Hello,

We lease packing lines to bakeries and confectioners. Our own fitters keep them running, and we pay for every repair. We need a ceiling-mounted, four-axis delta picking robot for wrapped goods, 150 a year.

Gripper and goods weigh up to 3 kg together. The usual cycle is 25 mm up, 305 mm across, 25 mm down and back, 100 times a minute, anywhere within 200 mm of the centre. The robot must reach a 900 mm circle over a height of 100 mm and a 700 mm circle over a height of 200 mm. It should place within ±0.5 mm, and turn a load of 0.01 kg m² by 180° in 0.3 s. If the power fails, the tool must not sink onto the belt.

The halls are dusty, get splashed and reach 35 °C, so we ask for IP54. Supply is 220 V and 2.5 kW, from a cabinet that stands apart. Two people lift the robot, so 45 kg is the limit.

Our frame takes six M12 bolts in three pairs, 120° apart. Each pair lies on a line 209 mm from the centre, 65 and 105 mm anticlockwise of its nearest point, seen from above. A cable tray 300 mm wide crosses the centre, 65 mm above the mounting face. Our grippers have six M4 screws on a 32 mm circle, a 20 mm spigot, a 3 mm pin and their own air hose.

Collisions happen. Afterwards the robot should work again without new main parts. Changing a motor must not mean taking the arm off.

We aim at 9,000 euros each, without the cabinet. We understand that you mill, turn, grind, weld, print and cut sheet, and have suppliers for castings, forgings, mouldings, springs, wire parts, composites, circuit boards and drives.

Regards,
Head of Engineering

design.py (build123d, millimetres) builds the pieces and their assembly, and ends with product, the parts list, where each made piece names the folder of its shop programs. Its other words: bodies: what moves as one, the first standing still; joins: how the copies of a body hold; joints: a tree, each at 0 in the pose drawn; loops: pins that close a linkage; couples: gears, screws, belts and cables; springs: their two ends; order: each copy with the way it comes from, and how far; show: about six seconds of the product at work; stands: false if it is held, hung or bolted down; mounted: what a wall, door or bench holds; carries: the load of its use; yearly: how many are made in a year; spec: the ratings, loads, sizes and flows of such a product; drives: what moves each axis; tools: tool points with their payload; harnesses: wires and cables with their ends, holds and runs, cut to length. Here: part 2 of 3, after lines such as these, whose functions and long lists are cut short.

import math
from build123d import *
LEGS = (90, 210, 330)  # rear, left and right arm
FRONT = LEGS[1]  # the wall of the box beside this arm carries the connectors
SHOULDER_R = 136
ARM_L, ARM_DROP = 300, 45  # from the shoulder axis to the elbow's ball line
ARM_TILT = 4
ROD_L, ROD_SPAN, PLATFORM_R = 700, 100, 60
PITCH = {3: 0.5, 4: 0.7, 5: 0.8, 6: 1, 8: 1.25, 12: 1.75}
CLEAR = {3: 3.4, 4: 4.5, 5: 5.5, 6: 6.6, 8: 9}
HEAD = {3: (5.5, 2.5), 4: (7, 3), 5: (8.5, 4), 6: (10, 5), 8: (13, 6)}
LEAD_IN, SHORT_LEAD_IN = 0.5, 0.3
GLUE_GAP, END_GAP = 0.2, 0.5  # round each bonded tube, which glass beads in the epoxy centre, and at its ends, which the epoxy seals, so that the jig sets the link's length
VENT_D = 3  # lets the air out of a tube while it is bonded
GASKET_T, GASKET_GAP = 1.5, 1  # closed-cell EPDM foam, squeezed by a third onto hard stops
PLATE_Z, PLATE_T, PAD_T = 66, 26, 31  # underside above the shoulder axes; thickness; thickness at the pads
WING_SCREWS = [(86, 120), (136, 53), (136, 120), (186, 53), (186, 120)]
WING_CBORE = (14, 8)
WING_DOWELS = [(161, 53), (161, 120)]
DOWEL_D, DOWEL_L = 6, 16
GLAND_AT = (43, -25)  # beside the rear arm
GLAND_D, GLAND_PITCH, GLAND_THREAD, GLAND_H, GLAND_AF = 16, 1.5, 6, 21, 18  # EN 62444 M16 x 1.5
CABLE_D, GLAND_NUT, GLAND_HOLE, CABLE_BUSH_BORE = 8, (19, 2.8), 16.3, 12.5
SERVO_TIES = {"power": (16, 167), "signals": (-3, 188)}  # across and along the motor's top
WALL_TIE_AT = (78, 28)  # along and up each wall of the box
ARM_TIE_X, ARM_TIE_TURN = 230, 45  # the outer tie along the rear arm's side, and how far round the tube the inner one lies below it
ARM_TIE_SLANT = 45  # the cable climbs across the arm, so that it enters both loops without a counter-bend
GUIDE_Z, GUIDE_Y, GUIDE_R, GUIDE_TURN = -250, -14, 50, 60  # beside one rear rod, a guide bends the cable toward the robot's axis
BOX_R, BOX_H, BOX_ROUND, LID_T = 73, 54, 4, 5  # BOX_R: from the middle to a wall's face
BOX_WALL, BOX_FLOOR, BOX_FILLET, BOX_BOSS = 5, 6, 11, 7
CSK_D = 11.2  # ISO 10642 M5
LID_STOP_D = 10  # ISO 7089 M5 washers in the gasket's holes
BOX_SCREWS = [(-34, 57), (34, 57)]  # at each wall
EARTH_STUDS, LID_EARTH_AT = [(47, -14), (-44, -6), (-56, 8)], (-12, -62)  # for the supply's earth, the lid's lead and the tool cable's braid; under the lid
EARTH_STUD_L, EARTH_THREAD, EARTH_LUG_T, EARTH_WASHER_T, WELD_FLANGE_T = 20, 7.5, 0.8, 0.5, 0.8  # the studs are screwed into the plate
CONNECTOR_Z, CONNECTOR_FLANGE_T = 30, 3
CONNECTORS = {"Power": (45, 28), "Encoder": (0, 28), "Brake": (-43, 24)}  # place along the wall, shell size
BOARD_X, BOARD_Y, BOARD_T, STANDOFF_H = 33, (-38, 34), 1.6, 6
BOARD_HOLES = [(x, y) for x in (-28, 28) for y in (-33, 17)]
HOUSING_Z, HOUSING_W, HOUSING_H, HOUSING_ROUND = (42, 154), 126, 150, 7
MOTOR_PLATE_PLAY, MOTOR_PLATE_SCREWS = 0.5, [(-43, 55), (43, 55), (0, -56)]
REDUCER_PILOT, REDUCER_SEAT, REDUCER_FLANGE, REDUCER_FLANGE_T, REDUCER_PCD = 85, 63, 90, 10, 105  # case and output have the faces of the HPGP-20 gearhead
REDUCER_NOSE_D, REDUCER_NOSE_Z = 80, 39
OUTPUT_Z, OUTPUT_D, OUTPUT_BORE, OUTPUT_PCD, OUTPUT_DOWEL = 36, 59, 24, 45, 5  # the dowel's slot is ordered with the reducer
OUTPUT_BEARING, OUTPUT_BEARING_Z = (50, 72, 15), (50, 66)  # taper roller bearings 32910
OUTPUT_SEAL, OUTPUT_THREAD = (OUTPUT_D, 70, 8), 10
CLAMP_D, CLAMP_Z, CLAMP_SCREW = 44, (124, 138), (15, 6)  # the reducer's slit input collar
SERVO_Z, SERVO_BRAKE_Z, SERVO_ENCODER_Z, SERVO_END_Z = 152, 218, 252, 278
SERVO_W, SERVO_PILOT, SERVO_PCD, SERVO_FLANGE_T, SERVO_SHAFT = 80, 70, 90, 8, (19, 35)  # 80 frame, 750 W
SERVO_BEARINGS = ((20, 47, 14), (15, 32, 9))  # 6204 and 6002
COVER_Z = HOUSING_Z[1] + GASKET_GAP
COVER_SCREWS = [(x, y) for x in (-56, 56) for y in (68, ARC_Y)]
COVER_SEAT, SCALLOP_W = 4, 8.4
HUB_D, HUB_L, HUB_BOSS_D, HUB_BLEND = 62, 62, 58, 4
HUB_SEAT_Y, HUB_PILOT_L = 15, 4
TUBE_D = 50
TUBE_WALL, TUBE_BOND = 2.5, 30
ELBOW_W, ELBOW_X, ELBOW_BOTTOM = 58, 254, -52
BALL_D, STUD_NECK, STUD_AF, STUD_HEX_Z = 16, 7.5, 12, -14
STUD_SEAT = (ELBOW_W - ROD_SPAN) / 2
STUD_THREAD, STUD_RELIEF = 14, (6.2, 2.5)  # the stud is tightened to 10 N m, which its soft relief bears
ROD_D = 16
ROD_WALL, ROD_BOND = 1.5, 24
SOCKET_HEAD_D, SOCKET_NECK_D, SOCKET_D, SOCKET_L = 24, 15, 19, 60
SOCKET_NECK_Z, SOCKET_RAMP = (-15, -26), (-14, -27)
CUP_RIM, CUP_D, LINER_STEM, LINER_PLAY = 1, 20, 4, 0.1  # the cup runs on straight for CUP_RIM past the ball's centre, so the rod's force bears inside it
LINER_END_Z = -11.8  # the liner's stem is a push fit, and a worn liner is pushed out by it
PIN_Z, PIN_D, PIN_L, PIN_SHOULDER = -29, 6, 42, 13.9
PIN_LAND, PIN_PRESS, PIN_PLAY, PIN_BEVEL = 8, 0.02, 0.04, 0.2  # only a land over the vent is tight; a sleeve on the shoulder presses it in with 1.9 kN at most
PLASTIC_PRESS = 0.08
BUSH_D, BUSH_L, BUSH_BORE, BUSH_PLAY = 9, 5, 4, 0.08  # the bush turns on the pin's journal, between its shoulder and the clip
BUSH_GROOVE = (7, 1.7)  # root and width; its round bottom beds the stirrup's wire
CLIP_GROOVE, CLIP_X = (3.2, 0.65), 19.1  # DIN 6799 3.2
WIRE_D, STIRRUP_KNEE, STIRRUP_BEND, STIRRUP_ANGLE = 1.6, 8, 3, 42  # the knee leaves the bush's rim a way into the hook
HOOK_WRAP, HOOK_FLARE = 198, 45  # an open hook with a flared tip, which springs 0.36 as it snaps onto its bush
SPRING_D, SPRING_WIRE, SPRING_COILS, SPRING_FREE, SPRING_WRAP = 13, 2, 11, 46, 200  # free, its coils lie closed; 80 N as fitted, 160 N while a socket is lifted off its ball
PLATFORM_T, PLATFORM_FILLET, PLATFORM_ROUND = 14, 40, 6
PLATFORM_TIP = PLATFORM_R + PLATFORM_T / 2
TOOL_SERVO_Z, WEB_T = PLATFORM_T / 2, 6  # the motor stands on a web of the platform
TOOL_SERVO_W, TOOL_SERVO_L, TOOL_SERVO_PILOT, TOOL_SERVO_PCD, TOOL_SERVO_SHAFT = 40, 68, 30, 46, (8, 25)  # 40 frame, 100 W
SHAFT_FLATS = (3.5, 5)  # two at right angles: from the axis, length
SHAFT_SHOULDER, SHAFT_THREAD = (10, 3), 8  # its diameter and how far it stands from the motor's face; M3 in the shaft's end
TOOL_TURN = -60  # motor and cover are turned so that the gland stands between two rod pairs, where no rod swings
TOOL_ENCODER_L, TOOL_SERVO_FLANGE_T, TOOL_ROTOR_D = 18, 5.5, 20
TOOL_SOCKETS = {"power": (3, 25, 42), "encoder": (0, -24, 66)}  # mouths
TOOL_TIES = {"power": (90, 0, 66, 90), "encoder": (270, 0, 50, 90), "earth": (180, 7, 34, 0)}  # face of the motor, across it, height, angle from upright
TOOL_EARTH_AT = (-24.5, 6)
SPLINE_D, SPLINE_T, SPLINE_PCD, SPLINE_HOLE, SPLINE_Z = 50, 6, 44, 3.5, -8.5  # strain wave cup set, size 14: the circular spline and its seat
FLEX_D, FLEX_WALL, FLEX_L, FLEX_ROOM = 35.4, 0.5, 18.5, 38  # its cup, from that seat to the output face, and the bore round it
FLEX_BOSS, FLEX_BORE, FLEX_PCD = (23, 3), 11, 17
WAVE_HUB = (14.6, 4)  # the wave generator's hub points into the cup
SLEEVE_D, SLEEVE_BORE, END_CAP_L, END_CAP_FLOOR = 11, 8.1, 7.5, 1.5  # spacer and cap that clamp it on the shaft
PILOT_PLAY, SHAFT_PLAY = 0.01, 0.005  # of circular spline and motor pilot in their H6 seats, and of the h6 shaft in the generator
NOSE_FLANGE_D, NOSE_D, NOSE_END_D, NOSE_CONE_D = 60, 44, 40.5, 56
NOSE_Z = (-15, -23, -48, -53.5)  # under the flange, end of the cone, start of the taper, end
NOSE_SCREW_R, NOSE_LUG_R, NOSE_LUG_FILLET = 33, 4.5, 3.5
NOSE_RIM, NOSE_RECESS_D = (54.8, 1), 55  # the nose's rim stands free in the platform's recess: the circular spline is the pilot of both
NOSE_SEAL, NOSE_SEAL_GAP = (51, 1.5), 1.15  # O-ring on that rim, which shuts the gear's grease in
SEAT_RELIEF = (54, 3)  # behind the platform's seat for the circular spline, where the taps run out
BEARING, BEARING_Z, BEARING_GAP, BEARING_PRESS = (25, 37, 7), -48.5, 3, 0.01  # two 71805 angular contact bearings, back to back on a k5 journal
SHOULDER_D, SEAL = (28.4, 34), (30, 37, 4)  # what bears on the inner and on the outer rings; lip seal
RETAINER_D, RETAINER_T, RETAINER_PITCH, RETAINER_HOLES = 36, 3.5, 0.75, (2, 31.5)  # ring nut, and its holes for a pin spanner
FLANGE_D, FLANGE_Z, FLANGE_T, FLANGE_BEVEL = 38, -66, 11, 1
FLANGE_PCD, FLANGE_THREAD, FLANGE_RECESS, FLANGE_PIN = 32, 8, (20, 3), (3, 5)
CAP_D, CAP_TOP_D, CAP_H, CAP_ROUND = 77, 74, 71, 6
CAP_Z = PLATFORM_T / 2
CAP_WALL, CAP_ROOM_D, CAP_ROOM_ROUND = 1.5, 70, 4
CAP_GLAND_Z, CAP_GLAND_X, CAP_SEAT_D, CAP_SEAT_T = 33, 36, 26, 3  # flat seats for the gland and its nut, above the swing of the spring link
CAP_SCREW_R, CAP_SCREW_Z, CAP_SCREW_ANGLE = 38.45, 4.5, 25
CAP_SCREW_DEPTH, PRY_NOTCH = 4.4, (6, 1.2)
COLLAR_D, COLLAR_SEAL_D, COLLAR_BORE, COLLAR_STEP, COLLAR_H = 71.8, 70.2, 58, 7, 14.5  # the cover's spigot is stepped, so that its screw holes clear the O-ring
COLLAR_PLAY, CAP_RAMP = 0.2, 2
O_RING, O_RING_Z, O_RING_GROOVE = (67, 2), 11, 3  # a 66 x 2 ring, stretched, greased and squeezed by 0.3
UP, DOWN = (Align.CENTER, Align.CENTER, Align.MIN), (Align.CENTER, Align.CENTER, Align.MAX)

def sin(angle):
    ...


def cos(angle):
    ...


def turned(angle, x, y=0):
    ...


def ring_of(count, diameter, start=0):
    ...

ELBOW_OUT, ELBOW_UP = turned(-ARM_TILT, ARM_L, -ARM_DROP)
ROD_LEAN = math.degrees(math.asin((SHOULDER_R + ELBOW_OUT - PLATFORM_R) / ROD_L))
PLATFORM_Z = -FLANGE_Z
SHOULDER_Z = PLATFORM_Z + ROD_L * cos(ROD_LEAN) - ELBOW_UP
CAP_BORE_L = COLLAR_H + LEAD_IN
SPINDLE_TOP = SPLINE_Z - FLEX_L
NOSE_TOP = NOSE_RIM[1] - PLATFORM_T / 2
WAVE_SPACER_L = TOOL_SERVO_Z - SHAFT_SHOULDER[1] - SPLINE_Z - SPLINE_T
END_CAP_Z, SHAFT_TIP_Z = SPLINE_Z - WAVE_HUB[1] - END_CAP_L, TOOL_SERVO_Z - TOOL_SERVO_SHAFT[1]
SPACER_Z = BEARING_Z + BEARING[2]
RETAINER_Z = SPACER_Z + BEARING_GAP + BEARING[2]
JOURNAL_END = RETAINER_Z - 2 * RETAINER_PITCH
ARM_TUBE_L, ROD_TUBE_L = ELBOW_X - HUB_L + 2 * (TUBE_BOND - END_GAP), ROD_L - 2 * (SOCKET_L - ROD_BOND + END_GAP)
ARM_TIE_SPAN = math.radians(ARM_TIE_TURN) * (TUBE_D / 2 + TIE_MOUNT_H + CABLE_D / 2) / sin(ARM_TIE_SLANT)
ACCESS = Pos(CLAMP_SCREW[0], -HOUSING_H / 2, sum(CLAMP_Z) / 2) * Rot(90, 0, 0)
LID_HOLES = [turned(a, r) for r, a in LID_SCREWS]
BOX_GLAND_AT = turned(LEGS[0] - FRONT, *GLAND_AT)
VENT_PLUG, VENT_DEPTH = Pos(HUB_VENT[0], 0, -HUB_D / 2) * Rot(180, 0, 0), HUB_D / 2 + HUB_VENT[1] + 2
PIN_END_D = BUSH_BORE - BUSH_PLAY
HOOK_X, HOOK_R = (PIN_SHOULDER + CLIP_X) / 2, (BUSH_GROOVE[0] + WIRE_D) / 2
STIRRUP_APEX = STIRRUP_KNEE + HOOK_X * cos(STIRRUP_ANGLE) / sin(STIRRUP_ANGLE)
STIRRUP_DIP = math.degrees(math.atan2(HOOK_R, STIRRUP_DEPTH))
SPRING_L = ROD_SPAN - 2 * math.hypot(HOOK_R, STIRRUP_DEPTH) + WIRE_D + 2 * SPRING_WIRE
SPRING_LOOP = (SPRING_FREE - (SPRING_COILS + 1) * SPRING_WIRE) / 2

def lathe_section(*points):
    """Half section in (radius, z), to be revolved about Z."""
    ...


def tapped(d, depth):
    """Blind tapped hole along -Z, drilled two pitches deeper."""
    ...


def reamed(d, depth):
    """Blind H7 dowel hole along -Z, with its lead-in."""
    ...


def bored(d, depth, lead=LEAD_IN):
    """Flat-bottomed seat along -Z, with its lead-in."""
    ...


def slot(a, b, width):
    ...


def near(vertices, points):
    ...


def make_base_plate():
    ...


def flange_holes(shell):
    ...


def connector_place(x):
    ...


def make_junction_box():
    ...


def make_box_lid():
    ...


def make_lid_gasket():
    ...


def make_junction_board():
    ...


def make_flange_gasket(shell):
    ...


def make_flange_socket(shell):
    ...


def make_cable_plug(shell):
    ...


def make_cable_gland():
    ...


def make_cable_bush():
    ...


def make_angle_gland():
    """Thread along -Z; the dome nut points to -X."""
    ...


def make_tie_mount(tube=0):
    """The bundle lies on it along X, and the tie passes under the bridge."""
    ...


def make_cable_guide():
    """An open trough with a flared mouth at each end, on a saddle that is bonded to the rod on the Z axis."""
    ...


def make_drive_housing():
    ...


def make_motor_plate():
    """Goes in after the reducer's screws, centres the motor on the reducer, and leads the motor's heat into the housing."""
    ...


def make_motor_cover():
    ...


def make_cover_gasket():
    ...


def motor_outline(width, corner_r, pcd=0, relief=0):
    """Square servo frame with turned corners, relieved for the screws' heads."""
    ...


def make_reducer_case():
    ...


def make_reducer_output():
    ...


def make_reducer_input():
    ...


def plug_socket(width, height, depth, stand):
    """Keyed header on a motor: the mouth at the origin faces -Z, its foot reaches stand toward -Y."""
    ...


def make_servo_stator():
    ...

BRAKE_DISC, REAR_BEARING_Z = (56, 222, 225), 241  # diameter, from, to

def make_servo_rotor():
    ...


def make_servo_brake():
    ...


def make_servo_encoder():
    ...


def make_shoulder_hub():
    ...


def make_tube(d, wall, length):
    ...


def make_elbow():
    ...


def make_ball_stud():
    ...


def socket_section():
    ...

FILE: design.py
def socket_relief():
    """The open side in (y, z), which ramps out to clear stud and lug."""
    head = SOCKET_HEAD_D / 2 + 1
    with BuildSketch() as relief:
        Polygon((CUP_RIM, head), (CUP_RIM, SOCKET_RAMP[0]), (SOCKET_D / 2 + 0.5, SOCKET_RAMP[1]), (head, SOCKET_RAMP[1]), (head, head), align=None)
        fillet(near(relief.vertices(), [(CUP_RIM, SOCKET_RAMP[0])]), CUP_D / 2)
    return relief.sketch


def cup(d):
    """Half a ball under the origin, with a straight skirt up to the rim."""
    with BuildPart() as form:
        with BuildSketch(Plane.XZ):
            with BuildLine():
                CenterArc((0, 0), d / 2, 270, 90)
                Polyline((d / 2, 0), (d / 2, CUP_RIM), (0, CUP_RIM), (0, -d / 2))
            make_face()
        revolve(axis=Axis.Z)
    return form.part


def make_rod_socket():
    head = SOCKET_HEAD_D / 2
    with BuildPart() as socket:
        revolve(Plane.XZ * socket_section(), Axis.Z)
        extrude(Plane.YZ * socket_relief(), amount=head + 1, both=True, mode=Mode.SUBTRACT)
        with Locations(Rot(-90, 0, 0)):
            add(cup(CUP_D), mode=Mode.SUBTRACT)
            Hole(LINER_STEM / 2)
        with Locations(Pos(0, 0, PIN_Z) * Rot(0, 90, 0)):
            Hole(PIN_D / 2)
        with Locations(Pos(0, 0, -SOCKET_L) * Rot(180, 0, 0)):
            add(bored(ROD_D + GLUE_GAP, ROD_BOND), mode=Mode.SUBTRACT)
            Hole(VENT_D / 2, SOCKET_L + PIN_Z)  # the cross pin closes it after bonding
    return socket.part


def make_socket_liner():
    with BuildPart() as liner:
        add(cup(CUP_D))
        Cylinder((LINER_STEM + PLASTIC_PRESS) / 2, -LINER_END_Z, align=DOWN)
        chamfer(liner.edges().sort_by(Axis.Z)[0], 0.3)
        add(cup(BALL_D + LINER_PLAY), mode=Mode.SUBTRACT)
    return liner.part


def make_cross_pin():
    land, r, end, half = (PIN_D + PIN_PRESS) / 2, (PIN_D - PIN_PLAY) / 2, PIN_END_D / 2, PIN_L / 2
    root, outer = CLIP_GROOVE[0] / 2, CLIP_X + CLIP_GROOVE[1]
    side = [(land, PIN_LAND / 2), (r, PIN_LAND / 2 + PIN_BEVEL), (r, PIN_SHOULDER - PIN_BEVEL), (r - PIN_BEVEL, PIN_SHOULDER), (end, PIN_SHOULDER),
            (end, CLIP_X), (root, CLIP_X), (root, outer), (end, outer), (end, half - LEAD_IN), (end - LEAD_IN, half), (0, half)]
    with BuildPart() as pin:
        revolve(lathe_section(*side, *[(x, -z) for x, z in side[::-1]]), Axis.Z)
    return pin.part


def make_pivot_bush():
    root, width = BUSH_GROOVE
    with BuildPart() as bush:
        Cylinder(BUSH_D / 2, BUSH_L)
        Hole(BUSH_BORE / 2)
        revolve(Plane.XZ * slot(((root + width) / 2, 0), (BUSH_D, 0), width), Axis.Z, mode=Mode.SUBTRACT)
    return bush.part


def make_stirrup():
    """A vee of wire with a hook at each end, round the bushes on the X axis."""
    flare_y, flare_z = -(HOOK_R + STIRRUP_BEND) * sin(HOOK_WRAP), (HOOK_R + STIRRUP_BEND) * cos(HOOK_WRAP)
    with BuildPart() as stirrup:
        with BuildLine() as path:
            for s in (-1, 1):
                x = s * HOOK_X
                ThreePointArc(*[(x, flare_y + STIRRUP_BEND * sin(HOOK_WRAP - a), flare_z - STIRRUP_BEND * cos(HOOK_WRAP - a)) for a in (HOOK_FLARE, HOOK_FLARE / 2, 0)])
                ThreePointArc(*[(x, -HOOK_R * sin(a), HOOK_R * cos(a)) for a in (HOOK_WRAP, HOOK_WRAP / 2, 0)])
            FilletPolyline(*[(x, y, HOOK_R) for x, y in ((-HOOK_X, 0), (-HOOK_X, STIRRUP_KNEE), (0, STIRRUP_APEX), (HOOK_X, STIRRUP_KNEE), (HOOK_X, 0))], radius=STIRRUP_BEND)
        wire = path.wire()
        with BuildSketch(Plane(wire @ 0, z_dir=wire % 0)):
            Circle(WIRE_D / 2)
        sweep(path=wire)
    return stirrup.part


def make_rod_spring():
    r = (SPRING_D - SPRING_WIRE) / 2
    with BuildPart() as spring:
        with BuildSketch(Plane.XY.offset(SPRING_LOOP)):
            Circle(SPRING_D / 2)
            Circle(SPRING_D / 2 - SPRING_WIRE, mode=Mode.SUBTRACT)
        extrude(amount=SPRING_L / 2 - SPRING_LOOP)
        with BuildLine(Plane.XZ) as hook:
            Line((r, SPRING_LOOP), (r, SPRING_D / 2))
            CenterArc((0, SPRING_D / 2), r, 0, -SPRING_WRAP)
        with BuildSketch(Plane((r, 0, SPRING_LOOP))):
            Circle(SPRING_WIRE / 2)
        sweep(path=hook.wire())
        mirror(about=Plane.XY.offset(SPRING_L / 2))
    return spring.part


# ---- Platform and rotary unit
def platform_outline():
    with BuildSketch() as outline:
        with PolarLocations(PLATFORM_TIP / 2, 3):
            Rectangle(PLATFORM_TIP, ELBOW_W)
        fillet(outline.vertices().sort_by_distance((0, 0))[:3], PLATFORM_FILLET)
    return outline.sketch


def cap_screws(z, radius=CAP_SCREW_R):
    return [Rot(0, 0, CAP_SCREW_ANGLE + 120 * k) * Pos(radius, 0, z + CAP_SCREW_Z) * Rot(0, 90, 0) for k in range(3)]


NOSE_SCREWS, TOOL_SERVO_SCREWS = ring_of(3, 2 * NOSE_SCREW_R), ring_of(2, TOOL_SERVO_PCD, 45)
SPLINE_SCREWS, FLEX_SCREWS = ring_of(6, SPLINE_PCD), ring_of(6, FLEX_PCD)
TOOL_FACE = Pos(0, 0, FLANGE_Z) * Rot(180, 0, 0)
FLANGE_PIN_AT = turned(30, FLANGE_PCD / 2)
FLATS = [Rot(0, 0, a) * Pos(SHAFT_FLATS[0], 0, SPLINE_Z - WAVE_HUB[1] / 2) * Rot(0, 90, 0) for a in (75, 165)]  # where the set screws bear


def make_platform():
    top, recess = PLATFORM_T / 2, NOSE_RIM[1] + NOSE_SEAL_GAP
    foot, land, root = COLLAR_D / 2, COLLAR_SEAL_D / 2, O_RING[0] / 2
    low, high = O_RING_Z - O_RING_GROOVE / 2, O_RING_Z + O_RING_GROOVE / 2
    with BuildPart() as platform:
        extrude(platform_outline(), amount=top, both=True)
        fillet([e for e in platform.edges().filter_by(GeomType.LINE) if abs(e.length - ELBOW_W) < 0.01], PLATFORM_ROUND)
        revolve(Pos(0, 0, top) * lathe_section((0, 0), (foot, 0), (foot, COLLAR_STEP), (land, COLLAR_STEP), (land, low), (root, low), (root, high), (land, high),
                                               (land, COLLAR_H - LEAD_IN), (land - LEAD_IN, COLLAR_H), (0, COLLAR_H)), Axis.Z)
        with Locations((0, 0, top + COLLAR_H)):
            add(bored(COLLAR_BORE, top + COLLAR_H - TOOL_SERVO_Z), mode=Mode.SUBTRACT)
        with Locations(*cap_screws(top, foot)):  # blind, so that none passes the O-ring by
            add(tapped(3, CAP_SCREW_DEPTH), mode=Mode.SUBTRACT)
        with Locations(Pos(0, 0, -top) * Rot(180, 0, 0)):
            add(bored(NOSE_RECESS_D, recess), mode=Mode.SUBTRACT)
            with Locations((0, 0, -recess)):
                add(bored(SPLINE_D, PLATFORM_T - WEB_T - recess, SHORT_LEAD_IN), mode=Mode.SUBTRACT)  # H6, in one set-up with the motor's bore
        with Locations((0, 0, TOOL_SERVO_Z - WEB_T)):
            Cylinder(SEAT_RELIEF[0] / 2, SEAT_RELIEF[1], align=DOWN, mode=Mode.SUBTRACT)
        with Locations(Pos(0, 0, TOOL_SERVO_Z) * Rot(0, 0, TOOL_TURN)):
            add(bored(TOOL_SERVO_PILOT, WEB_T), mode=Mode.SUBTRACT)  # H6
            with Locations(*TOOL_SERVO_SCREWS):
                Hole(4 / 2, WEB_T)
            with Locations(TOOL_EARTH_AT):
                Hole(3 / 2, WEB_T)
        with Locations(*[Pos(*p, -top) * Rot(180, 0, 0) for p in NOSE_SCREWS]):
            add(tapped(4, 9.5), mode=Mode.SUBTRACT)
        with PolarLocations(PLATFORM_R, 3):
            with Locations(*[Pos(0, side * ELBOW_W / 2, 0) * Rot(-90 * side, 0, 0) for side in (-1, 1)]):
                add(tapped(8, STUD_THREAD + 2), mode=Mode.SUBTRACT)
    return platform.part


def nose_outline():
    with BuildSketch() as outline:
        Circle(NOSE_FLANGE_D / 2)
        with Locations(*NOSE_SCREWS):
            Circle(NOSE_LUG_R)
        fillet([v for v in outline.vertices() if math.hypot(v.X, v.Y) < NOSE_FLANGE_D / 2 + 0.1], NOSE_LUG_FILLET)
    return outline.sketch


def make_nose():
    face, (flange, cone, taper, end) = -PLATFORM_T / 2, NOSE_Z
    rim = NOSE_RIM[0] / 2
    with BuildPart() as nose:
        extrude(Plane.XY.offset(flange) * nose_outline(), amount=face - flange)
        revolve(lathe_section((0, NOSE_TOP), (rim - SHORT_LEAD_IN, NOSE_TOP), (rim, NOSE_TOP - SHORT_LEAD_IN), (rim, face), (0, face)), Axis.Z)
        revolve(lathe_section((0, flange), (NOSE_CONE_D / 2, flange), (NOSE_D / 2, cone), (NOSE_D / 2, taper), (NOSE_END_D / 2, end), (0, end)), Axis.Z)
        Hole(SHOULDER_D[1] / 2)
        with Locations((0, 0, NOSE_TOP)):
            add(bored(SPLINE_D, NOSE_TOP - SPLINE_Z, SHORT_LEAD_IN), mode=Mode.SUBTRACT)  # H6
        for d, start, floor in ((FLEX_ROOM, SPLINE_Z, RETAINER_Z + 1), (BEARING[1], RETAINER_Z + 1, SPACER_Z + BEARING_GAP)):
            with Locations((0, 0, start)):
                add(bored(d, start - floor), mode=Mode.SUBTRACT)  # the bearing's seat is H7
        with Locations(Pos(0, 0, end) * Rot(180, 0, 0)):
            add(bored(BEARING[1], SPACER_Z - end), mode=Mode.SUBTRACT)  # H7, for the lower bearing and the seal
        with Locations(*NOSE_SCREWS):
            Hole(CLEAR[4] / 2)
        with Locations(*[(*p, SPLINE_Z) for p in SPLINE_SCREWS]):
            add(tapped(3, 7), mode=Mode.SUBTRACT)
    return nose.part


def make_tool_spindle():
    r, land, journal, crest, pilot = FLANGE_D / 2, SEAL[0] / 2, (BEARING[0] + BEARING_PRESS) / 2, BEARING[0] / 2, (FLEX_BORE - 0.02) / 2
    back, top = FLANGE_Z + FLANGE_T, SPINDLE_TOP + FLEX_BOSS[1]
    with BuildPart() as spindle:
        revolve(lathe_section((0, FLANGE_Z), (r - 0.3, FLANGE_Z), (r, FLANGE_Z + 0.3), (r, back - FLANGE_BEVEL), (r - FLANGE_BEVEL, back), (land, back), (land, BEARING_Z - 1),
                              (SHOULDER_D[0] / 2, BEARING_Z), (journal, BEARING_Z), (journal, JOURNAL_END), (crest, JOURNAL_END + LEAD_IN), (crest, SPINDLE_TOP - LEAD_IN),
                              (crest - LEAD_IN, SPINDLE_TOP), (pilot, SPINDLE_TOP), (pilot, top - LEAD_IN), (pilot - LEAD_IN, top), (0, top)), Axis.Z)
        with Locations(*[(*p, SPINDLE_TOP) for p in FLEX_SCREWS]):
            add(tapped(3, 8), mode=Mode.SUBTRACT)
        with Locations(TOOL_FACE):
            add(bored(*FLANGE_RECESS), mode=Mode.SUBTRACT)
            with Locations(*ring_of(6, FLANGE_PCD)):
                add(tapped(4, FLANGE_THREAD), mode=Mode.SUBTRACT)
            with Locations(FLANGE_PIN_AT):
                add(reamed(*FLANGE_PIN), mode=Mode.SUBTRACT)
    return spindle.part


def make_bearing_spacer():
    with BuildPart() as spacer:  # ground to the width of the nose's shoulder, so that the pair takes the preload it is sold with
        Cylinder(SHOULDER_D[0] / 2, BEARING_GAP, align=UP)
        Hole((BEARING[0] + 0.1) / 2)
    return spacer.part


def make_bearing_retainer():
    bore, land, r = BEARING[0] / 2, SHOULDER_D[0] / 2, RETAINER_D / 2
    with BuildPart() as retainer:  # clamps both inner rings and the spacer against the spindle's shoulder
        revolve(lathe_section((bore, 0), (land, 0), (land, LEAD_IN), (r, LEAD_IN), (r, RETAINER_T), (bore, RETAINER_T)), Axis.Z)
        with Locations(*ring_of(2, RETAINER_HOLES[1])):
            Hole(RETAINER_HOLES[0] / 2)
    return retainer.part


def cap_room():
    with BuildSketch() as room:
        Circle(CAP_ROOM_D / 2)
        split(bisect_by=Plane.YZ.offset(CAP_GLAND_X - CAP_SEAT_T), keep=Keep.BOTTOM)
        fillet(room.vertices().group_by(Axis.X)[-1], 9)
    return room.sketch


def make_rotary_cover():
    foot, land = (COLLAR_D + COLLAR_PLAY) / 2, (COLLAR_SEAL_D + COLLAR_PLAY) / 2
    with BuildPart() as cover:
        Cone(CAP_D / 2, CAP_TOP_D / 2, CAP_H, align=UP)
        fillet(cover.edges().sort_by(Axis.Z)[-1], CAP_ROUND)
        extrude(cap_room(), amount=CAP_H - CAP_WALL, mode=Mode.SUBTRACT)
        fillet(cover.edges(Select.LAST).group_by(Axis.Z)[-1], CAP_ROOM_ROUND)
        revolve(lathe_section((0, 0), (foot + LEAD_IN, 0), (foot, LEAD_IN), (foot, COLLAR_STEP), (land, COLLAR_STEP + CAP_RAMP), (land, CAP_BORE_L), (0, CAP_BORE_L)), Axis.Z, mode=Mode.SUBTRACT)
        with Locations(Rot(0, 0, -TOOL_TURN)):
            with Locations(*cap_screws(0, CAP_D / 2)):
                Cylinder(CLEAR[3] / 2, CAP_D / 2 - land, align=DOWN, mode=Mode.SUBTRACT)
            with PolarLocations(foot, 3):  # over the platform's arms, for a screwdriver
                Box(PRY_NOTCH[0], *PRY_NOTCH, align=UP, mode=Mode.SUBTRACT)
        with Locations(Plane((CAP_GLAND_X, 0, CAP_GLAND_Z), z_dir=(1, 0, 0))):
            Cylinder(CAP_SEAT_D / 2, CAP_SEAT_T, align=UP, mode=Mode.SUBTRACT)
            Cylinder(GLAND_HOLE / 2, CAP_SEAT_T, align=DOWN, mode=Mode.SUBTRACT)
    return cover.part


def make_circular_spline():
    with BuildPart() as spline:
        with Locations((0, 0, SPLINE_Z)):
            Cylinder((SPLINE_D - PILOT_PLAY) / 2, SPLINE_T, align=UP)
        chamfer(spline.edges().filter_by(GeomType.CIRCLE), 0.2)
        Hole(FLEX_D / 2 + 0.1)
        with Locations(*SPLINE_SCREWS):
            Hole(SPLINE_HOLE / 2)
    return spline.part


def make_flexspline():
    r, boss, bore, rim = FLEX_D / 2, FLEX_BOSS[0] / 2, FLEX_BORE / 2, FLEX_L + SPLINE_T
    with BuildPart() as flexspline:
        revolve(Pos(0, 0, SPINDLE_TOP) * lathe_section((bore, 0), (boss, 0), (boss, 0.3), (r - 1.5, 0.3), (r, 1.8), (r, rim), (r - FLEX_WALL, rim), (r - FLEX_WALL, 2),
                                                       (r - 1.7, 0.3 + FLEX_WALL), (boss, 0.3 + FLEX_WALL), (boss, FLEX_BOSS[1]), (bore, FLEX_BOSS[1])), Axis.Z)
        with Locations(*[(*p, SPINDLE_TOP) for p in FLEX_SCREWS]):
            Hole(SPLINE_HOLE / 2)
    return flexspline.part


def make_wave_generator():
    with BuildPart() as generator:
        with Locations((0, 0, SPLINE_Z)):
            Cylinder(FLEX_D / 2 - FLEX_WALL - 0.1, SPLINE_T, align=UP)
            Cylinder(WAVE_HUB[0] / 2, WAVE_HUB[1], align=DOWN)
        with Locations((0, 0, SPLINE_Z + SPLINE_T)):
            add(bored(TOOL_SERVO_SHAFT[0], SPLINE_T + WAVE_HUB[1]), mode=Mode.SUBTRACT)  # H7
        with Locations(*FLATS):
            Cylinder(3 / 2, WAVE_HUB[0] / 2, align=UP, mode=Mode.SUBTRACT)
    return generator.part


def make_generator_spacer():
    with BuildPart() as spacer:  # ground to suit its motor, so that the generator lies flush with the circular spline within 0.1
        Cylinder(SLEEVE_D / 2, WAVE_SPACER_L, align=UP)
        Hole(SLEEVE_BORE / 2)
    return spacer.part


def make_generator_cap():
    with BuildPart() as cap:  # stands clear of the shaft's end, so that its screw draws generator and spacer against the shoulder
        Cylinder(SLEEVE_D / 2, END_CAP_L, align=UP)
        with Locations((0, 0, END_CAP_L)):
            CounterBoreHole(CLEAR[3] / 2, SLEEVE_BORE / 2, END_CAP_L - END_CAP_FLOOR)
    return cap.part


TOOL_ENCODER_Z = TOOL_SERVO_Z + TOOL_SERVO_L - TOOL_ENCODER_L


def make_tool_servo_stator():
    face, corner = TOOL_SERVO_Z, TOOL_SERVO_PCD / 2 + 4
    with BuildPart() as stator:
        extrude(Plane.XY.offset(face) * motor_outline(TOOL_SERVO_W, corner), amount=TOOL_SERVO_FLANGE_T)
        extrude(Plane.XY.offset(face) * motor_outline(TOOL_SERVO_W, corner - 3, TOOL_SERVO_PCD, 4.2), amount=TOOL_ENCODER_Z - face)
        with Locations((0, 0, face)):
            Cylinder((TOOL_SERVO_PILOT - PILOT_PLAY) / 2, 2.5, align=DOWN)
            Hole(SHAFT_SHOULDER[0] / 2 + 0.03)
            with Locations(*TOOL_SERVO_SCREWS):
                Hole(CLEAR[4] / 2)
        with Locations((0, 0, face + 9)):
            Cylinder(TOOL_ROTOR_D / 2 + 0.5, TOOL_SERVO_L, align=UP, mode=Mode.SUBTRACT)
        with Locations(Plane(TOOL_SOCKETS["power"], x_dir=(0, 0, -1), z_dir=(1, 0, 0))):
            add(plug_socket(6.9, 6.9, 6, 6))  # Micro-Fit 2x2
    return stator.part


def make_tool_servo_encoder():
    with BuildPart() as encoder:
        extrude(Plane.XY.offset(TOOL_ENCODER_Z) * motor_outline(TOOL_SERVO_W, TOOL_SERVO_PCD / 2 + 1, TOOL_SERVO_PCD, 4.2), amount=TOOL_ENCODER_L)
        with Locations((0, 0, TOOL_ENCODER_Z)):
            Cylinder(TOOL_SERVO_SHAFT[0] / 2 + 0.03, 10, align=UP, mode=Mode.SUBTRACT)
        with Locations(Plane(TOOL_SOCKETS["encoder"], x_dir=(0, 0, 1), z_dir=(1, 0, 0))):
            add(plug_socket(10, 4.2, 3, 5))  # JST GH 7
    return encoder.part


def make_tool_servo_rotor():
    r, neck, step = (TOOL_SERVO_SHAFT[0] - SHAFT_PLAY) / 2, SHAFT_SHOULDER[0] / 2, TOOL_SERVO_Z - SHAFT_SHOULDER[1]
    tip, low, high = SHAFT_TIP_Z, TOOL_SERVO_Z + 9.1, TOOL_ENCODER_Z - 0.1
    with BuildPart() as rotor:
        revolve(lathe_section((0, tip), (r - LEAD_IN, tip), (r, tip + LEAD_IN), (r, step), (neck, step), (neck, low), (TOOL_ROTOR_D / 2, low), (TOOL_ROTOR_D / 2, high),
                              (r, high), (r, high + 9), (0, high + 9)), Axis.Z)
        with Locations(*FLATS):
            Box(SHAFT_FLATS[1], 2 * r, r, align=UP, mode=Mode.SUBTRACT)
        with Locations(Pos(0, 0, tip) * Rot(180, 0, 0)):
            add(tapped(3, SHAFT_THREAD), mode=Mode.SUBTRACT)
    return rotor.part


# ---- Standard parts
def make_cap_screw(d, length):
    head, key = HEAD[d]
    with BuildPart() as screw:
        revolve(lathe_section((0, -length), (0.4 * d, -length), (d / 2, 0.1 * d - length), (d / 2, 0), (head / 2, 0), (head / 2, 0.9 * d), (head / 2 - 0.1 * d, d), (0, d)), Axis.Z)
        with BuildSketch(Plane.XY.offset(d)):
            RegularPolygon(key / 2, 6, major_radius=False)
        extrude(amount=-0.55 * d, mode=Mode.SUBTRACT)
    return screw.part


def make_lid_screw():
    with BuildPart() as screw:
        revolve(lathe_section((0, -16), (2, -16), (2.5, -15.5), (2.5, 2.5 - CSK_D / 2), (CSK_D / 2, 0), (0, 0)), Axis.Z)
        with BuildSketch():
            RegularPolygon(3 / 2, 6, major_radius=False)
        extrude(amount=-2.2, mode=Mode.SUBTRACT)
    return screw.part


def make_button_screw():
    with BuildPart() as screw:
        with BuildSketch(Plane.XZ):
            with BuildLine():
                Polyline((1.2, 1.65), (0, 1.65), (0, -6), (1.2, -6), (1.5, -5.7), (1.5, 0), (2.85, 0), (2.85, 0.3))
                RadiusArc((2.85, 0.3), (1.2, 1.65), -2.8)
            make_face()
        revolve(axis=Axis.Z)
        with BuildSketch(Plane.XY.offset(1.65)):
            RegularPolygon(2 / 2, 6, major_radius=False)
        extrude(amount=-1.1, mode=Mode.SUBTRACT)
    return screw.part


def make_o_ring(bore, cord):
    with BuildPart() as ring:
        Torus((bore + cord) / 2, cord / 2)
    return ring.part


def make_dowel(d, length):
    with BuildPart() as dowel:
        Cylinder(d / 2, length, align=UP)
        chamfer(dowel.edges().filter_by(GeomType.CIRCLE), 0.1 * d)
    return dowel.part


def make_set_screw(d, length):
    with BuildPart() as screw:
        Cylinder(d / 2, length, align=DOWN)
        chamfer(screw.edges().sort_by(Axis.Z)[0], 0.075 * d)
        with BuildSketch():
            RegularPolygon(d / 4, 6, major_radius=False)
        extrude(amount=-0.4 * d, mode=Mode.SUBTRACT)
    return screw.part


def make_weld_stud():
    with BuildPart() as stud:
        Cylinder(4 / 2, 8 - WELD_FLANGE_T, align=UP)
        Cylinder(5.5 / 2, WELD_FLANGE_T, align=DOWN)
    return stud.part


def make_nut(d, across_flats, height):
    with BuildPart() as nut:
        with BuildSketch():
            RegularPolygon(across_flats / 2, 6, major_radius=False)
            Circle(d / 2, mode=Mode.SUBTRACT)
        extrude(amount=height)
    return nut.part


def make_standoff():
    with BuildPart() as standoff:
        with BuildSketch():
            RegularPolygon(5.5 / 2, 6, major_radius=False)
        extrude(amount=STANDOFF_H)
        Cylinder(3 / 2, 5, align=DOWN)
        with Locations((0, 0, STANDOFF_H)):
            Hole(3 / 2, 4.5)
    return standoff.part


def make_inner_ring(bore, outside, width):
    with BuildPart() as ring:
        Cylinder(bore / 2 + 0.16 * (outside - bore), width, align=UP)
        Hole(bore / 2)
    return ring.part


def make_outer_ring(bore, outside, width):
    with BuildPart() as ring:
        Cylinder(outside / 2, width, align=UP)
        chamfer(ring.edges().filter_by(GeomType.CIRCLE), 0.3)
        Hole(bore / 2 + 0.16 * (outside - bore) + 0.05)
    return ring.part

def make_lip_seal(bore, outside, width):
    r, h = bore / 2, (outside - bore) / 2
    case = [(0.93, 0), (1, 0.1), (1, 0.9), (0.93, 1), (0.76, 1), (0.72, 0.95), (0.72, 0.28)]
    lip = [(0.3, 0.28), (0.25, 0.42), (0.3, 0.56), (0.36, 0.8), (0.3, 0.95), (0.23, 0.95), (-0.03, 0.72), (0.2, 0.28), (0.22, 0)]
    with BuildPart() as seal:
        revolve(lathe_section(*[(r + a * h, b * width) for a, b in case], *[(r + a * width, b * width) for a, b in lip]), Axis.Z)
    return seal.part


def make_e_clip():
    with BuildPart() as clip:
        with BuildSketch():
            Circle(7 / 2)
            Circle(CLIP_GROOVE[0] / 2, mode=Mode.SUBTRACT)
            Rectangle(7, 2.7, align=(Align.MIN, Align.CENTER), mode=Mode.SUBTRACT)
        extrude(amount=0.6)
    return clip.part


SCREWS = {  # ISO 4762: diameter, length
    "Wing screw": (8, 30), "Pad screw": (8, 35), "Reducer screw": (8, 22), "Servo screw": (5, 16), "Clamp screw": (5, 16), "Cover screw": (4, 12), "Hub screw": (6, 30),
    "Motor plate screw": (5, 20), "Box screw": (5, 16), "Connector screw": (3, 8), "Board screw": (3, 5),
    "Nose screw": (4, 16), "Spline screw": (3, 12), "Flexspline screw": (3, 10), "Tool servo screw": (4, 12), "Tool earth screw": (3, 6), "Generator screw": (3, 8),
}

# ---- Places
SIDES = (-1, 1)
PLATE = Pos(0, 0, SHOULDER_Z + PLATE_Z)
BOX = PLATE * Pos(0, 0, PLATE_T) * Rot(0, 0, FRONT)
WING = [PLATE * Rot(0, 0, a) for a in LEGS]
LEG = [Rot(0, 0, a) * Pos(SHOULDER_R, 0, SHOULDER_Z) for a in LEGS]
AXIAL = Plane((0, 0, 0), x_dir=(-1, 0, 0), z_dir=(0, 1, 0)).location
DRIVE = [leg * AXIAL for leg in LEG]
ARM = [leg * Rot(0, ARM_TILT, 0) for leg in LEG]
ROD = [leg * Pos(ELBOW_OUT, side * ROD_SPAN / 2, ELBOW_UP) * Rot(0, ROD_LEAN, 0) * Rot(0, 0, 90 + 90 * side) for leg in LEG for side in SIDES]  # y toward its partner
ROD_END = [rod * end for rod in ROD for end in (Pos(0, 0, 0), Pos(0, 0, -ROD_L) * Rot(0, 180, 0))]
SPRING = [ROD_END[4 * k + end] * Pos(0, (ROD_SPAN - SPRING_L) / 2, PIN_Z) * Rot(-90, 0, 90) for k in range(3) for end in (0, 1)]
PLATFORM = Pos(0, 0, PLATFORM_Z) * Rot(0, 0, LEGS[0])
ROTARY = PLATFORM * Rot(0, 0, TOOL_TURN)  # x toward the cover's gland
GUIDE = ROD[0] * Pos(0, 0, GUIDE_Z)
CONNECTOR = {name: BOX * connector_place(x) for name, (x, _) in CONNECTORS.items()}
BASE_GLAND = WING[0] * Pos(*GLAND_AT) * Rot(180, 0, 0)
CAP_GLAND = ROTARY * Pos(CAP_GLAND_X, 0, CAP_Z + CAP_GLAND_Z) * Rot(0, 90, 0)
SERVO_TIE = {name: Pos(x, SERVO_W / 2, z) * Rot(-90, 0, 90) for name, (x, z) in SERVO_TIES.items()}
ARM_TIE = [ARM[0] * Rot(k * ARM_TIE_TURN, 0, 0) * Pos(ARM_TIE_X - k * ARM_TIE_SPAN * cos(ARM_TIE_SLANT), -TUBE_D / 2, 0) * Rot(90, 0, ARM_TIE_SLANT) for k in (1, 0)]
EARTH = [BOX * Pos(*p, BOX_FLOOR) for p in EARTH_STUDS]
TOOL_EARTH = ROTARY * Pos(*TOOL_EARTH_AT, TOOL_SERVO_Z)
TOOL_TIE = {name: ROTARY * Rot(0, 0, face) * Pos(TOOL_SERVO_W / 2, y, z) * Rot(0, 90, angle) for name, (face, y, z, angle) in TOOL_TIES.items()}
LID_EARTH = BOX * Pos(*LID_EARTH_AT, BOX_H + GASKET_GAP - WELD_FLANGE_T) * Rot(180, 0, 0)
WALL_TIE = [wing * Pos(WALL_TIE_AT[0], BOX_R - BOX_WALL, PLATE_T + WALL_TIE_AT[1]) * Rot(90, 0, -60) for wing in WING]

if __name__ == "__main__":
    screw = {name: make_cap_screw(*size) for name, size in SCREWS.items()}

    def copies(piece, places, *within):
        return [place * spot * piece for place in places for spot in within or [Pos(0, 0, 0)]]

    def spots(points, z):
        return [Pos(*p, z) for p in points]

    stud, pin_ends = make_ball_stud(), [Pos(side * HOOK_X, 0, PIN_Z) * Rot(0, 90, 0) for side in SIDES]
    balls = [Pos(0, side * ROD_SPAN / 2, 0) * Rot(-90 * side, 0, 0) for side in SIDES]
    assembly = Compound(children=[
        PLATE * make_base_plate(),  # Base plate-1
        BOX * make_junction_box(),  # Junction box-1
        BOX * Pos(0, 0, BOX_H) * make_lid_gasket(),  # Lid gasket-1
        *copies(make_tube(LID_STOP_D, 2.35, GASKET_GAP), [BOX], *spots(LID_HOLES, BOX_H)),  # Lid washer
        BOX * Pos(0, 0, BOX_H + GASKET_GAP) * make_box_lid(),  # Box lid-1
        *copies(make_lid_screw(), [BOX], *spots(LID_HOLES, BOX_H + GASKET_GAP + LID_T)),  # Lid screw
        *copies(screw["Box screw"], WING, *spots(BOX_SCREWS, PLATE_T + BOX_FLOOR)),  # Box screw
        *copies(make_set_screw(4, EARTH_STUD_L), EARTH, Pos(0, 0, EARTH_STUD_L - BOX_FLOOR - EARTH_THREAD)),  # Earth stud
        LID_EARTH * make_weld_stud(),  # Lid earth stud-1
        *copies(make_tube(8, 1.85, EARTH_WASHER_T), [*EARTH, LID_EARTH], Pos(0, 0, EARTH_LUG_T)),  # Earth lock washer
        *copies(make_nut(4, 7, 3.2), [*EARTH, LID_EARTH], Pos(0, 0, EARTH_LUG_T + EARTH_WASHER_T)),  # Earth nut
        *copies(make_standoff(), [BOX], *spots(BOARD_HOLES, BOX_FLOOR)),  # Standoff
        BOX * Pos(0, 0, BOX_FLOOR + STANDOFF_H) * make_junction_board(),  # Junction board-1
        *copies(screw["Board screw"], [BOX], *spots(BOARD_HOLES, BOX_FLOOR + STANDOFF_H + BOARD_T)),  # Board screw
        CONNECTOR["Power"] * make_flange_socket(28),  # Power socket-1
        CONNECTOR["Encoder"] * make_flange_socket(28),  # Encoder socket-1
        CONNECTOR["Brake"] * make_flange_socket(24),  # Brake socket-1
        CONNECTOR["Power"] * make_flange_gasket(28),  # Power gasket-1
        CONNECTOR["Encoder"] * make_flange_gasket(28),  # Encoder gasket-1
        CONNECTOR["Brake"] * make_flange_gasket(24),  # Brake gasket-1
        CONNECTOR["Power"] * make_cable_plug(28),  # Power plug-1
        CONNECTOR["Encoder"] * make_cable_plug(28),  # Encoder plug-1
        CONNECTOR["Brake"] * make_cable_plug(24),  # Brake plug-1
        *[CONNECTOR[n] * Pos(*p, CONNECTOR_FLANGE_T) * screw["Connector screw"] for n, (_, shell) in CONNECTORS.items() for p in flange_holes(shell)],  # Connector screw
        BASE_GLAND * make_cable_gland(),  # Cable gland-1
        BOX * Pos(*BOX_GLAND_AT, BOX_FLOOR) * make_cable_bush(),  # Cable bush-1
        CAP_GLAND * make_angle_gland(),  # Angle gland-1
        CAP_GLAND * Pos(0, 0, -CAP_SEAT_T - GLAND_NUT[1]) * make_nut(GLAND_D, *GLAND_NUT),  # Gland nut-1
        *copies(make_drive_housing(), DRIVE),  # Drive housing
        *copies(make_dowel(DOWEL_D, DOWEL_L), WING, *spots(WING_DOWELS, -DOWEL_L / 2)),  # Housing dowel
        *copies(screw["Wing screw"], WING, *spots(WING_SCREWS[:3], PLATE_T - WING_CBORE[1])),  # Wing screw
        *copies(screw["Pad screw"], WING, *spots(WING_SCREWS[3:], PAD_T - WING_CBORE[1])),  # Pad screw
        *copies(make_set_screw(8, 8), DRIVE, ACCESS * Pos(0, 0, -3.5)),  # Access screw
        *copies(make_reducer_case(), DRIVE),  # Reducer case
        *copies(make_reducer_output(), ARM, AXIAL),  # Reducer output
        *copies(make_reducer_input(), DRIVE),  # Reducer input
        *copies(make_outer_ring(*OUTPUT_BEARING), DRIVE, *[Pos(0, 0, z) for z in OUTPUT_BEARING_Z]),  # Output bearing cup
        *copies(make_inner_ring(*OUTPUT_BEARING), DRIVE, *[Pos(0, 0, z) for z in OUTPUT_BEARING_Z]),  # Output bearing cone
        *copies(make_lip_seal(*OUTPUT_SEAL), DRIVE, Pos(0, 0, REDUCER_NOSE_Z)),  # Output seal
        *copies(screw["Clamp screw"], DRIVE, Pos(CLAMP_SCREW[0], -CLAMP_SCREW[1], sum(CLAMP_Z) / 2) * Rot(90, 0, 0)),  # Clamp screw
        *copies(screw["Reducer screw"], DRIVE, *spots(ring_of(4, REDUCER_PCD, 45), REDUCER_SEAT + REDUCER_FLANGE_T)),  # Reducer screw
        *copies(make_motor_plate(), DRIVE),  # Motor plate
        *copies(screw["Motor plate screw"], DRIVE, *spots(MOTOR_PLATE_SCREWS, SERVO_Z)),  # Motor plate screw
        *copies(make_servo_stator(), DRIVE),  # Servo stator
        *copies(make_servo_rotor(), DRIVE),  # Servo rotor
        *copies(make_servo_brake(), DRIVE),  # Servo brake
        *copies(make_servo_encoder(), DRIVE),  # Servo encoder
        *copies(make_outer_ring(*SERVO_BEARINGS[0]), DRIVE, Pos(0, 0, SERVO_Z + 2)),  # Servo front bearing outer
        *copies(make_inner_ring(*SERVO_BEARINGS[0]), DRIVE, Pos(0, 0, SERVO_Z + 2)),  # Servo front bearing inner
        *copies(make_outer_ring(*SERVO_BEARINGS[1]), DRIVE, Pos(0, 0, REAR_BEARING_Z)),  # Servo rear bearing outer
        *copies(make_inner_ring(*SERVO_BEARINGS[1]), DRIVE, Pos(0, 0, REAR_BEARING_Z)),  # Servo rear bearing inner
        *copies(screw["Servo screw"], DRIVE, *spots(ring_of(4, SERVO_PCD, 45), SERVO_Z + SERVO_FLANGE_T)),  # Servo screw
        *copies(make_tie_mount(), DRIVE, *SERVO_TIE.values()),  # Tie mount
        *copies(make_tie_mount(), [*WALL_TIE, *TOOL_TIE.values()]),  # Tie mount
        *copies(make_cover_gasket(), DRIVE, Pos(0, 0, HOUSING_Z[1])),  # Cover gasket
        *copies(make_motor_cover(), DRIVE, Pos(0, 0, COVER_Z)),  # Motor cover
        *copies(screw["Cover screw"], DRIVE, *spots(COVER_SCREWS, COVER_Z + COVER_SEAT)),  # Cover screw
        *copies(make_shoulder_hub(), ARM),  # Shoulder hub
        *copies(make_dowel(OUTPUT_DOWEL, 12), ARM, AXIAL * Pos(0, -OUTPUT_PCD / 2, OUTPUT_Z - 6)),  # Hub dowel
        *copies(screw["Hub screw"], ARM, *[AXIAL * Pos(*p, HUB_SEAT_Y) * Rot(180, 0, 0) for p in ring_of(6, OUTPUT_PCD)]),  # Hub screw
        *copies(make_tube(TUBE_D, TUBE_WALL, ARM_TUBE_L), ARM, Pos(HUB_L - TUBE_BOND + END_GAP, 0, 0) * Rot(0, 90, 0)),  # Arm tube
        *copies(make_elbow(), ARM),  # Elbow
        *copies(make_set_screw(4, 6), ARM, VENT_PLUG * Pos(0, 0, -LEAD_IN)),  # Vent plug
        *copies(make_tie_mount(TUBE_D), ARM_TIE),  # Tie saddle
        *copies(stud, [arm * Pos(ARM_L, 0, -ARM_DROP) for arm in ARM], *balls),  # Ball stud
        *copies(stud, [PLATFORM * Rot(0, 0, 120 * k) * Pos(PLATFORM_R, 0, 0) for k in range(3)], *balls),  # Ball stud
        *copies(make_tube(ROD_D, ROD_WALL, ROD_TUBE_L), ROD, Pos(0, 0, -(ROD_L + ROD_TUBE_L) / 2)),  # Rod tube
        GUIDE * make_cable_guide(),  # Cable guide-1
        *copies(make_rod_socket(), ROD_END),  # Rod socket
        *copies(make_socket_liner(), ROD_END, Rot(-90, 0, 0)),  # Socket liner
        *copies(make_cross_pin(), ROD_END, Pos(0, 0, PIN_Z) * Rot(0, 90, 0)),  # Cross pin
        *copies(make_pivot_bush(), ROD_END, *pin_ends),  # Pivot bush
        *copies(make_e_clip(), ROD_END, *[Pos(side * CLIP_X, 0, PIN_Z) * Rot(0, 90 * side, -90) for side in SIDES]),  # Bush clip
        *copies(make_stirrup(), ROD_END, Pos(0, 0, PIN_Z) * Rot(-STIRRUP_DIP, 0, 0)),  # Stirrup
        *copies(make_rod_spring(), SPRING),  # Rod spring
        PLATFORM * make_platform(),  # Platform-1
        PLATFORM * make_nose(),  # Nose-1
        PLATFORM * Pos(0, 0, NOSE_TOP + NOSE_SEAL_GAP / 2) * make_o_ring(*NOSE_SEAL),  # Nose seal-1
        *copies(screw["Nose screw"], [PLATFORM], *[Pos(*p, NOSE_Z[0]) * Rot(180, 0, 0) for p in NOSE_SCREWS]),  # Nose screw
        PLATFORM * make_tool_spindle(),  # Tool spindle-1
        PLATFORM * Pos(0, 0, NOSE_Z[3] + 0.5) * make_lip_seal(*SEAL),  # Spindle seal-1
        *copies(make_outer_ring(*BEARING), [PLATFORM], Pos(0, 0, BEARING_Z), Pos(0, 0, SPACER_Z + BEARING_GAP)),  # Spindle bearing outer
        *copies(make_inner_ring(*BEARING), [PLATFORM], Pos(0, 0, BEARING_Z), Pos(0, 0, SPACER_Z + BEARING_GAP)),  # Spindle bearing inner
        PLATFORM * Pos(0, 0, SPACER_Z) * make_bearing_spacer(),  # Bearing spacer-1
        PLATFORM * Pos(0, 0, RETAINER_Z) * make_bearing_retainer(),  # Bearing retainer-1
        PLATFORM * make_circular_spline(),  # Circular spline-1
        PLATFORM * make_flexspline(),  # Flexspline-1
        PLATFORM * make_wave_generator(),  # Wave generator-1
        PLATFORM * Pos(0, 0, SPLINE_Z + SPLINE_T) * make_generator_spacer(),  # Generator spacer-1
        PLATFORM * Pos(0, 0, END_CAP_Z) * make_generator_cap(),  # Generator cap-1
        PLATFORM * Pos(0, 0, END_CAP_Z) * Rot(180, 0, 0) * screw["Generator screw"],  # Generator screw-1
        *copies(screw["Spline screw"], [PLATFORM], *spots(SPLINE_SCREWS, SPLINE_Z + SPLINE_T)),  # Spline screw
        *copies(screw["Flexspline screw"], [PLATFORM], *spots(FLEX_SCREWS, SPINDLE_TOP + FLEX_BOSS[1])),  # Flexspline screw
        *copies(Pos(0, 0, 4) * make_set_screw(3, 4), [PLATFORM], *FLATS),  # Generator set screw
        ROTARY * make_tool_servo_stator(),  # Tool servo stator-1
        PLATFORM * make_tool_servo_rotor(),  # Tool servo rotor-1
        ROTARY * make_tool_servo_encoder(),  # Tool servo encoder-1
        *copies(screw["Tool servo screw"], [ROTARY], *spots(TOOL_SERVO_SCREWS, TOOL_SERVO_Z + TOOL_SERVO_FLANGE_T)),  # Tool servo screw
        TOOL_EARTH * Pos(0, 0, EARTH_LUG_T) * screw["Tool earth screw"],  # Tool earth screw-1
        PLATFORM * Pos(0, 0, CAP_Z + O_RING_Z) * make_o_ring(*O_RING),  # Rotary cover seal-1
        ROTARY * Pos(0, 0, CAP_Z) * make_rotary_cover(),  # Rotary cover-1
        *copies(make_button_screw(), [PLATFORM], *cap_screws(CAP_Z)),  # Rotary cover screw
    ])


# ---- The product
def at(place, x=0, y=0, z=0):
    return [round(v, 3) for v in (place * Pos(x, y, z)).position]


def way(place, x=0, y=0, z=0):
    return [round(v, 6) for v in ((place * Pos(x, y, z)).position - place.position).normalized()]


def of(piece, k=0, each=1):
    """The copies of a piece that belong to leg, rod or rod end k."""
    return [f"{piece}-{k * each + i + 1}" for i in range(each)]


def one(piece, k):
    return f"{piece}-{k + 1}"


def made(name, material, finish, **more):
    return {name: {"folder": name.lower().replace(" ", "_"), "material": material, "finish": finish, **more}}


def unit(name, material, finish, grams, **more):
    return {"bought": name, "material": material, "finish": finish, "grams": grams, **more}


def thread(d, start, end, male=False, pitch=None):
    return {"male": male, "d": d, "pitch": pitch or PITCH[d], "from": list(start), "to": list(end)}


def stud_threads(place):
    return [thread(8, at(place, y=side * ELBOW_W / 2), at(place, y=side * (ELBOW_W / 2 - STUD_THREAD - 2))) for side in SIDES]


def shoulders(x, y, z):
    angles = {}
    for k, a in enumerate(LEGS):
        out, aside = turned(-a, x, y)
        out, down = out + PLATFORM_R - SHOULDER_R, SHOULDER_Z - PLATFORM_Z - z
        arm, span = math.hypot(ARM_L, ARM_DROP), math.hypot(out, down)
        dip = math.atan2(down, out) - math.acos((arm**2 + span**2 + aside**2 - ROD_L**2) / (2 * arm * span))
        angles[f"shoulder {k + 1}"] = round(math.degrees(dip - math.atan2(ARM_DROP, ARM_L)) - ARM_TILT, 1)
    return angles


AL, AL_HARD, BLACK, GREY = "aluminium 6061-T6", "aluminium 7075-T6", "#232325 anodised aluminium", "#9a9a9c anodised aluminium"
REDUCER = "planetary reducer, HPGP-20 type, 90 square flange, flange output, 33 to 1, 72 N m mean, 156 N m peak, 3 arcmin"
SERVO = "AC servo motor 220 V 750 W, 80 frame, 2.39 N m, 3000 rpm rated, 5000 peak, with 24 V brake and multi-turn absolute encoder"
GEARBOX = "strain wave reducer, cup component set 14, 30 to 1, 4 N m rated, 9 N m peak, bore 8"
SPINDLE_BEARING = "angular contact ball bearing 71805 AC, 25 x 37 x 7, matched pair with light preload"
TOOL_SERVO = "AC servo motor 220 V 100 W, 40 frame, 0.32 N m, 3000 rpm rated, 7000 peak, shouldered shaft 8 x 25 with two flats and tapped end, with oil seal and multi-turn absolute encoder"
GLAND_THREADS = [thread(GLAND_D, (0, 0, 0), (0, 0, -GLAND_THREAD), male=True, pitch=GLAND_PITCH)]
SCREW_FINISH = {"Connector screw": "blackened steel", **dict.fromkeys(("Hub screw", "Reducer screw", "Clamp screw", "Spline screw", "Flexspline screw", "Generator screw"), "zinc steel")}  # the plated ones are class 12.9
CONTACTS = {"Power": "17 contacts, 500 V 10 A", "Encoder": "20 contacts, 500 V 5 A", "Brake": "10 contacts, 500 V 10 A"}

# Threads, the seats of screw heads and earth lugs, and the motor plates' seats are masked for anodising; the earth studs tie box and plate together, and the wing screws the housings.
# Screws, vent plugs and ball studs go in with medium thread locker, which also seals tapped through holes; those on the plastic covers have a nylon patch instead.
# The milled faces between box, plate, housings and reducers, and the one under the tool's motor, are closed with a film of flange sealant, which is not drawn
pieces = {
    **made("Base plate", AL, BLACK), **made("Junction box", AL, BLACK),
    **made("Box lid", "aluminium 5052-H32", BLACK), **made("Drive housing", AL, BLACK), **made("Motor plate", AL, "aluminium"),
    **made("Lid gasket", "foam", "black rubber"), **made("Cover gasket", "foam", "black rubber"),
    **made("Junction board", "FR4", "green"), **made("Motor cover", "PC-ABS V0", "white plastic"), **made("Rotary cover", AL, GREY),
    **made("Shoulder hub", AL_HARD, GREY), **made("Elbow", AL, GREY, threads=stud_threads(Pos(ARM_L, 0, -ARM_DROP))),
    **made("Ball stud", "stainless steel 420", "polished stainless steel", threads=[thread(8, (0, 0, STUD_SEAT - STUD_RELIEF[1]), (0, 0, STUD_SEAT - STUD_THREAD), male=True)]),
    **made("Rod socket", AL_HARD, "#151515 anodised aluminium"), **made("Socket liner", "acetal (POM)", "#d9962e plastic"),
    **made("Cross pin", "stainless steel 303", "stainless steel"), **made("Pivot bush", "acetal (POM)", "black plastic"),
    **made("Stirrup", "stainless spring steel 301", "stainless steel"), **made("Rod spring", "stainless steel 304", "stainless steel"),
    **made("Platform", AL_HARD, "#b9b9bc anodised aluminium", threads=[t for k in range(3) for t in stud_threads(Rot(0, 0, 120 * k) * Pos(PLATFORM_R, 0, 0))]),
    **made("Nose", AL, GREY), **made("Bearing spacer", "stainless steel 303", "stainless steel"), **made("Cable guide", "PA12", "black plastic"),
    **made("Generator spacer", "stainless steel 303", "stainless steel"), **made("Generator cap", "stainless steel 303", "stainless steel"),
    **made("Tool spindle", "stainless steel 303", "stainless steel", threads=[thread(BEARING[0], (0, 0, SPINDLE_TOP), (0, 0, JOURNAL_END), male=True, pitch=RETAINER_PITCH)]),
    **made("Bearing retainer", AL_HARD, "aluminium", threads=[thread(BEARING[0], (0, 0, 0), (0, 0, RETAINER_T), pitch=RETAINER_PITCH)]),
    "Arm tube": unit(f"carbon fibre tube 50 x 45, cut to {ARM_TUBE_L:g}", "carbon fibre", "#3a3a3c plastic", 146),
    "Rod tube": unit(f"carbon fibre tube 16 x 13, cut to {ROD_TUBE_L:g}", "carbon fibre", "#151515 plastic", 67),
    "Reducer case": unit(REDUCER, "steel", "blackened steel", 1400),
    "Reducer output": unit(REDUCER, "steel", "bright steel", 1100, threads=[thread(6, (*p, OUTPUT_Z), (*p, OUTPUT_Z + OUTPUT_THREAD)) for p in ring_of(6, OUTPUT_PCD)]),
    "Reducer input": unit(REDUCER, "steel", "bright steel", 210, threads=[thread(5, (CLAMP_SCREW[0], 0.75, sum(CLAMP_Z) / 2), (CLAMP_SCREW[0], 13, sum(CLAMP_Z) / 2))]),
    "Output bearing cup": unit(REDUCER, "bearing steel", "bright steel", 125), "Output bearing cone": unit(REDUCER, "bearing steel", "bright steel", 65),
    "Output seal": unit(REDUCER, "rubber", "black rubber", 14),
    "Servo stator": unit(SERVO, "steel", "black paint", 1350), "Servo rotor": unit(SERVO, "steel", "bright steel", 620),
    "Servo brake": unit(SERVO, "steel", "dark grey paint", 680), "Servo encoder": unit(SERVO, "PBT", "black plastic", 110),
    "Servo front bearing outer": unit(SERVO, "bearing steel", "bright steel", 75), "Servo front bearing inner": unit(SERVO, "bearing steel", "bright steel", 33),
    "Servo rear bearing outer": unit(SERVO, "bearing steel", "bright steel", 21), "Servo rear bearing inner": unit(SERVO, "bearing steel", "bright steel", 10),
    "Circular spline": unit(GEARBOX, "steel", "blackened steel", 45), "Flexspline": unit(GEARBOX, "steel", "bright steel", 18),
    "Wave generator": unit(GEARBOX, "steel", "bright steel", 27, threads=[thread(3, at(flat, z=WAVE_HUB[0] / 2 - SHAFT_FLATS[0]), at(flat)) for flat in FLATS]),
    "Tool servo stator": unit(TOOL_SERVO, "steel", "black paint", 250), "Tool servo encoder": unit(TOOL_SERVO, "PBT", "black plastic", 40),
    "Tool servo rotor": unit(TOOL_SERVO, "steel", "bright steel", 100, threads=[thread(3, (0, 0, SHAFT_TIP_Z), (0, 0, SHAFT_TIP_Z + SHAFT_THREAD))]),
    "Spindle bearing outer": unit(SPINDLE_BEARING, "bearing steel", "bright steel", 14), "Spindle bearing inner": unit(SPINDLE_BEARING, "bearing steel", "bright steel", 7),
    "Spindle seal": unit("rotary shaft seal G 30 x 37 x 4, nbr", "rubber", "black rubber", 3), "Generator set screw": {"bought": "ISO4026 M3x4", "finish": "blackened steel"},
    "Nose seal": {"bought": f"ORING {NOSE_SEAL[0]}x{NOSE_SEAL[1]}"}, "Vent plug": {"bought": "ISO4026 M4x6", "finish": "stainless steel"},
    "Rotary cover seal": {"bought": "ORING 66x2"}, "Rotary cover screw": {"bought": "ISO7380 M3x6", "finish": "blackened steel"},
    "Lid screw": {"bought": "ISO10642 M5x16", "finish": "stainless steel"}, "Housing dowel": {"bought": "ISO2338 6x16"}, "Hub dowel": {"bought": "ISO2338 5x12"},
    "Standoff": unit("male-female hexagon standoff M3 x 6 + 5, 5.5 across flats, brass", "brass", "brass", 1.4,
                     threads=[thread(3, (0, 0, 0), (0, 0, -5), male=True), thread(3, (0, 0, STANDOFF_H), (0, 0, STANDOFF_H - 4.5))]),
    "Earth stud": {"bought": f"ISO4026 M4x{EARTH_STUD_L}", "finish": "stainless steel"}, "Earth nut": {"bought": "ISO4032 M4", "finish": "stainless steel"},
    "Lid earth stud": unit("capacitor-discharge stud M4 x 8, AlMg3", "aluminium 5052-H32", "aluminium", 0.3, threads=[thread(4, (0, 0, 0), (0, 0, 8 - WELD_FLANGE_T), male=True)]),
    "Lid washer": {"bought": "ISO7089 M5"}, "Bush clip": {"bought": "DIN6799 3.2", "finish": "stainless steel"}, "Access screw": {"bought": "ISO4026 M8x8", "finish": "blackened steel"},
    "Earth lock washer": unit("serrated lock washer DIN 6798 A 4.3, stainless", "stainless steel 304", "stainless steel", 0.15),
    "Gland nut": unit("lock nut M16 x 1.5, brass", "brass", "nickel-plated", 2.7, threads=[thread(GLAND_D, (0, 0, 0), (0, 0, GLAND_NUT[1]), pitch=GLAND_PITCH)]),
    "Cable gland": unit("cable gland M16 x 1.5, plated brass, cable 5 to 9 mm", "brass", "nickel-plated", 24, threads=GLAND_THREADS),
    "Cable bush": unit("open push-in cable bush for a 14.5 hole, bore 12.5, polyamide", "PA6", "black plastic", 0.4),
    "Angle gland": unit("90 degree polyamide cable gland M16 x 1.5, cable 5 to 9 mm, IP68", "PA6", "black plastic", 9, threads=GLAND_THREADS),
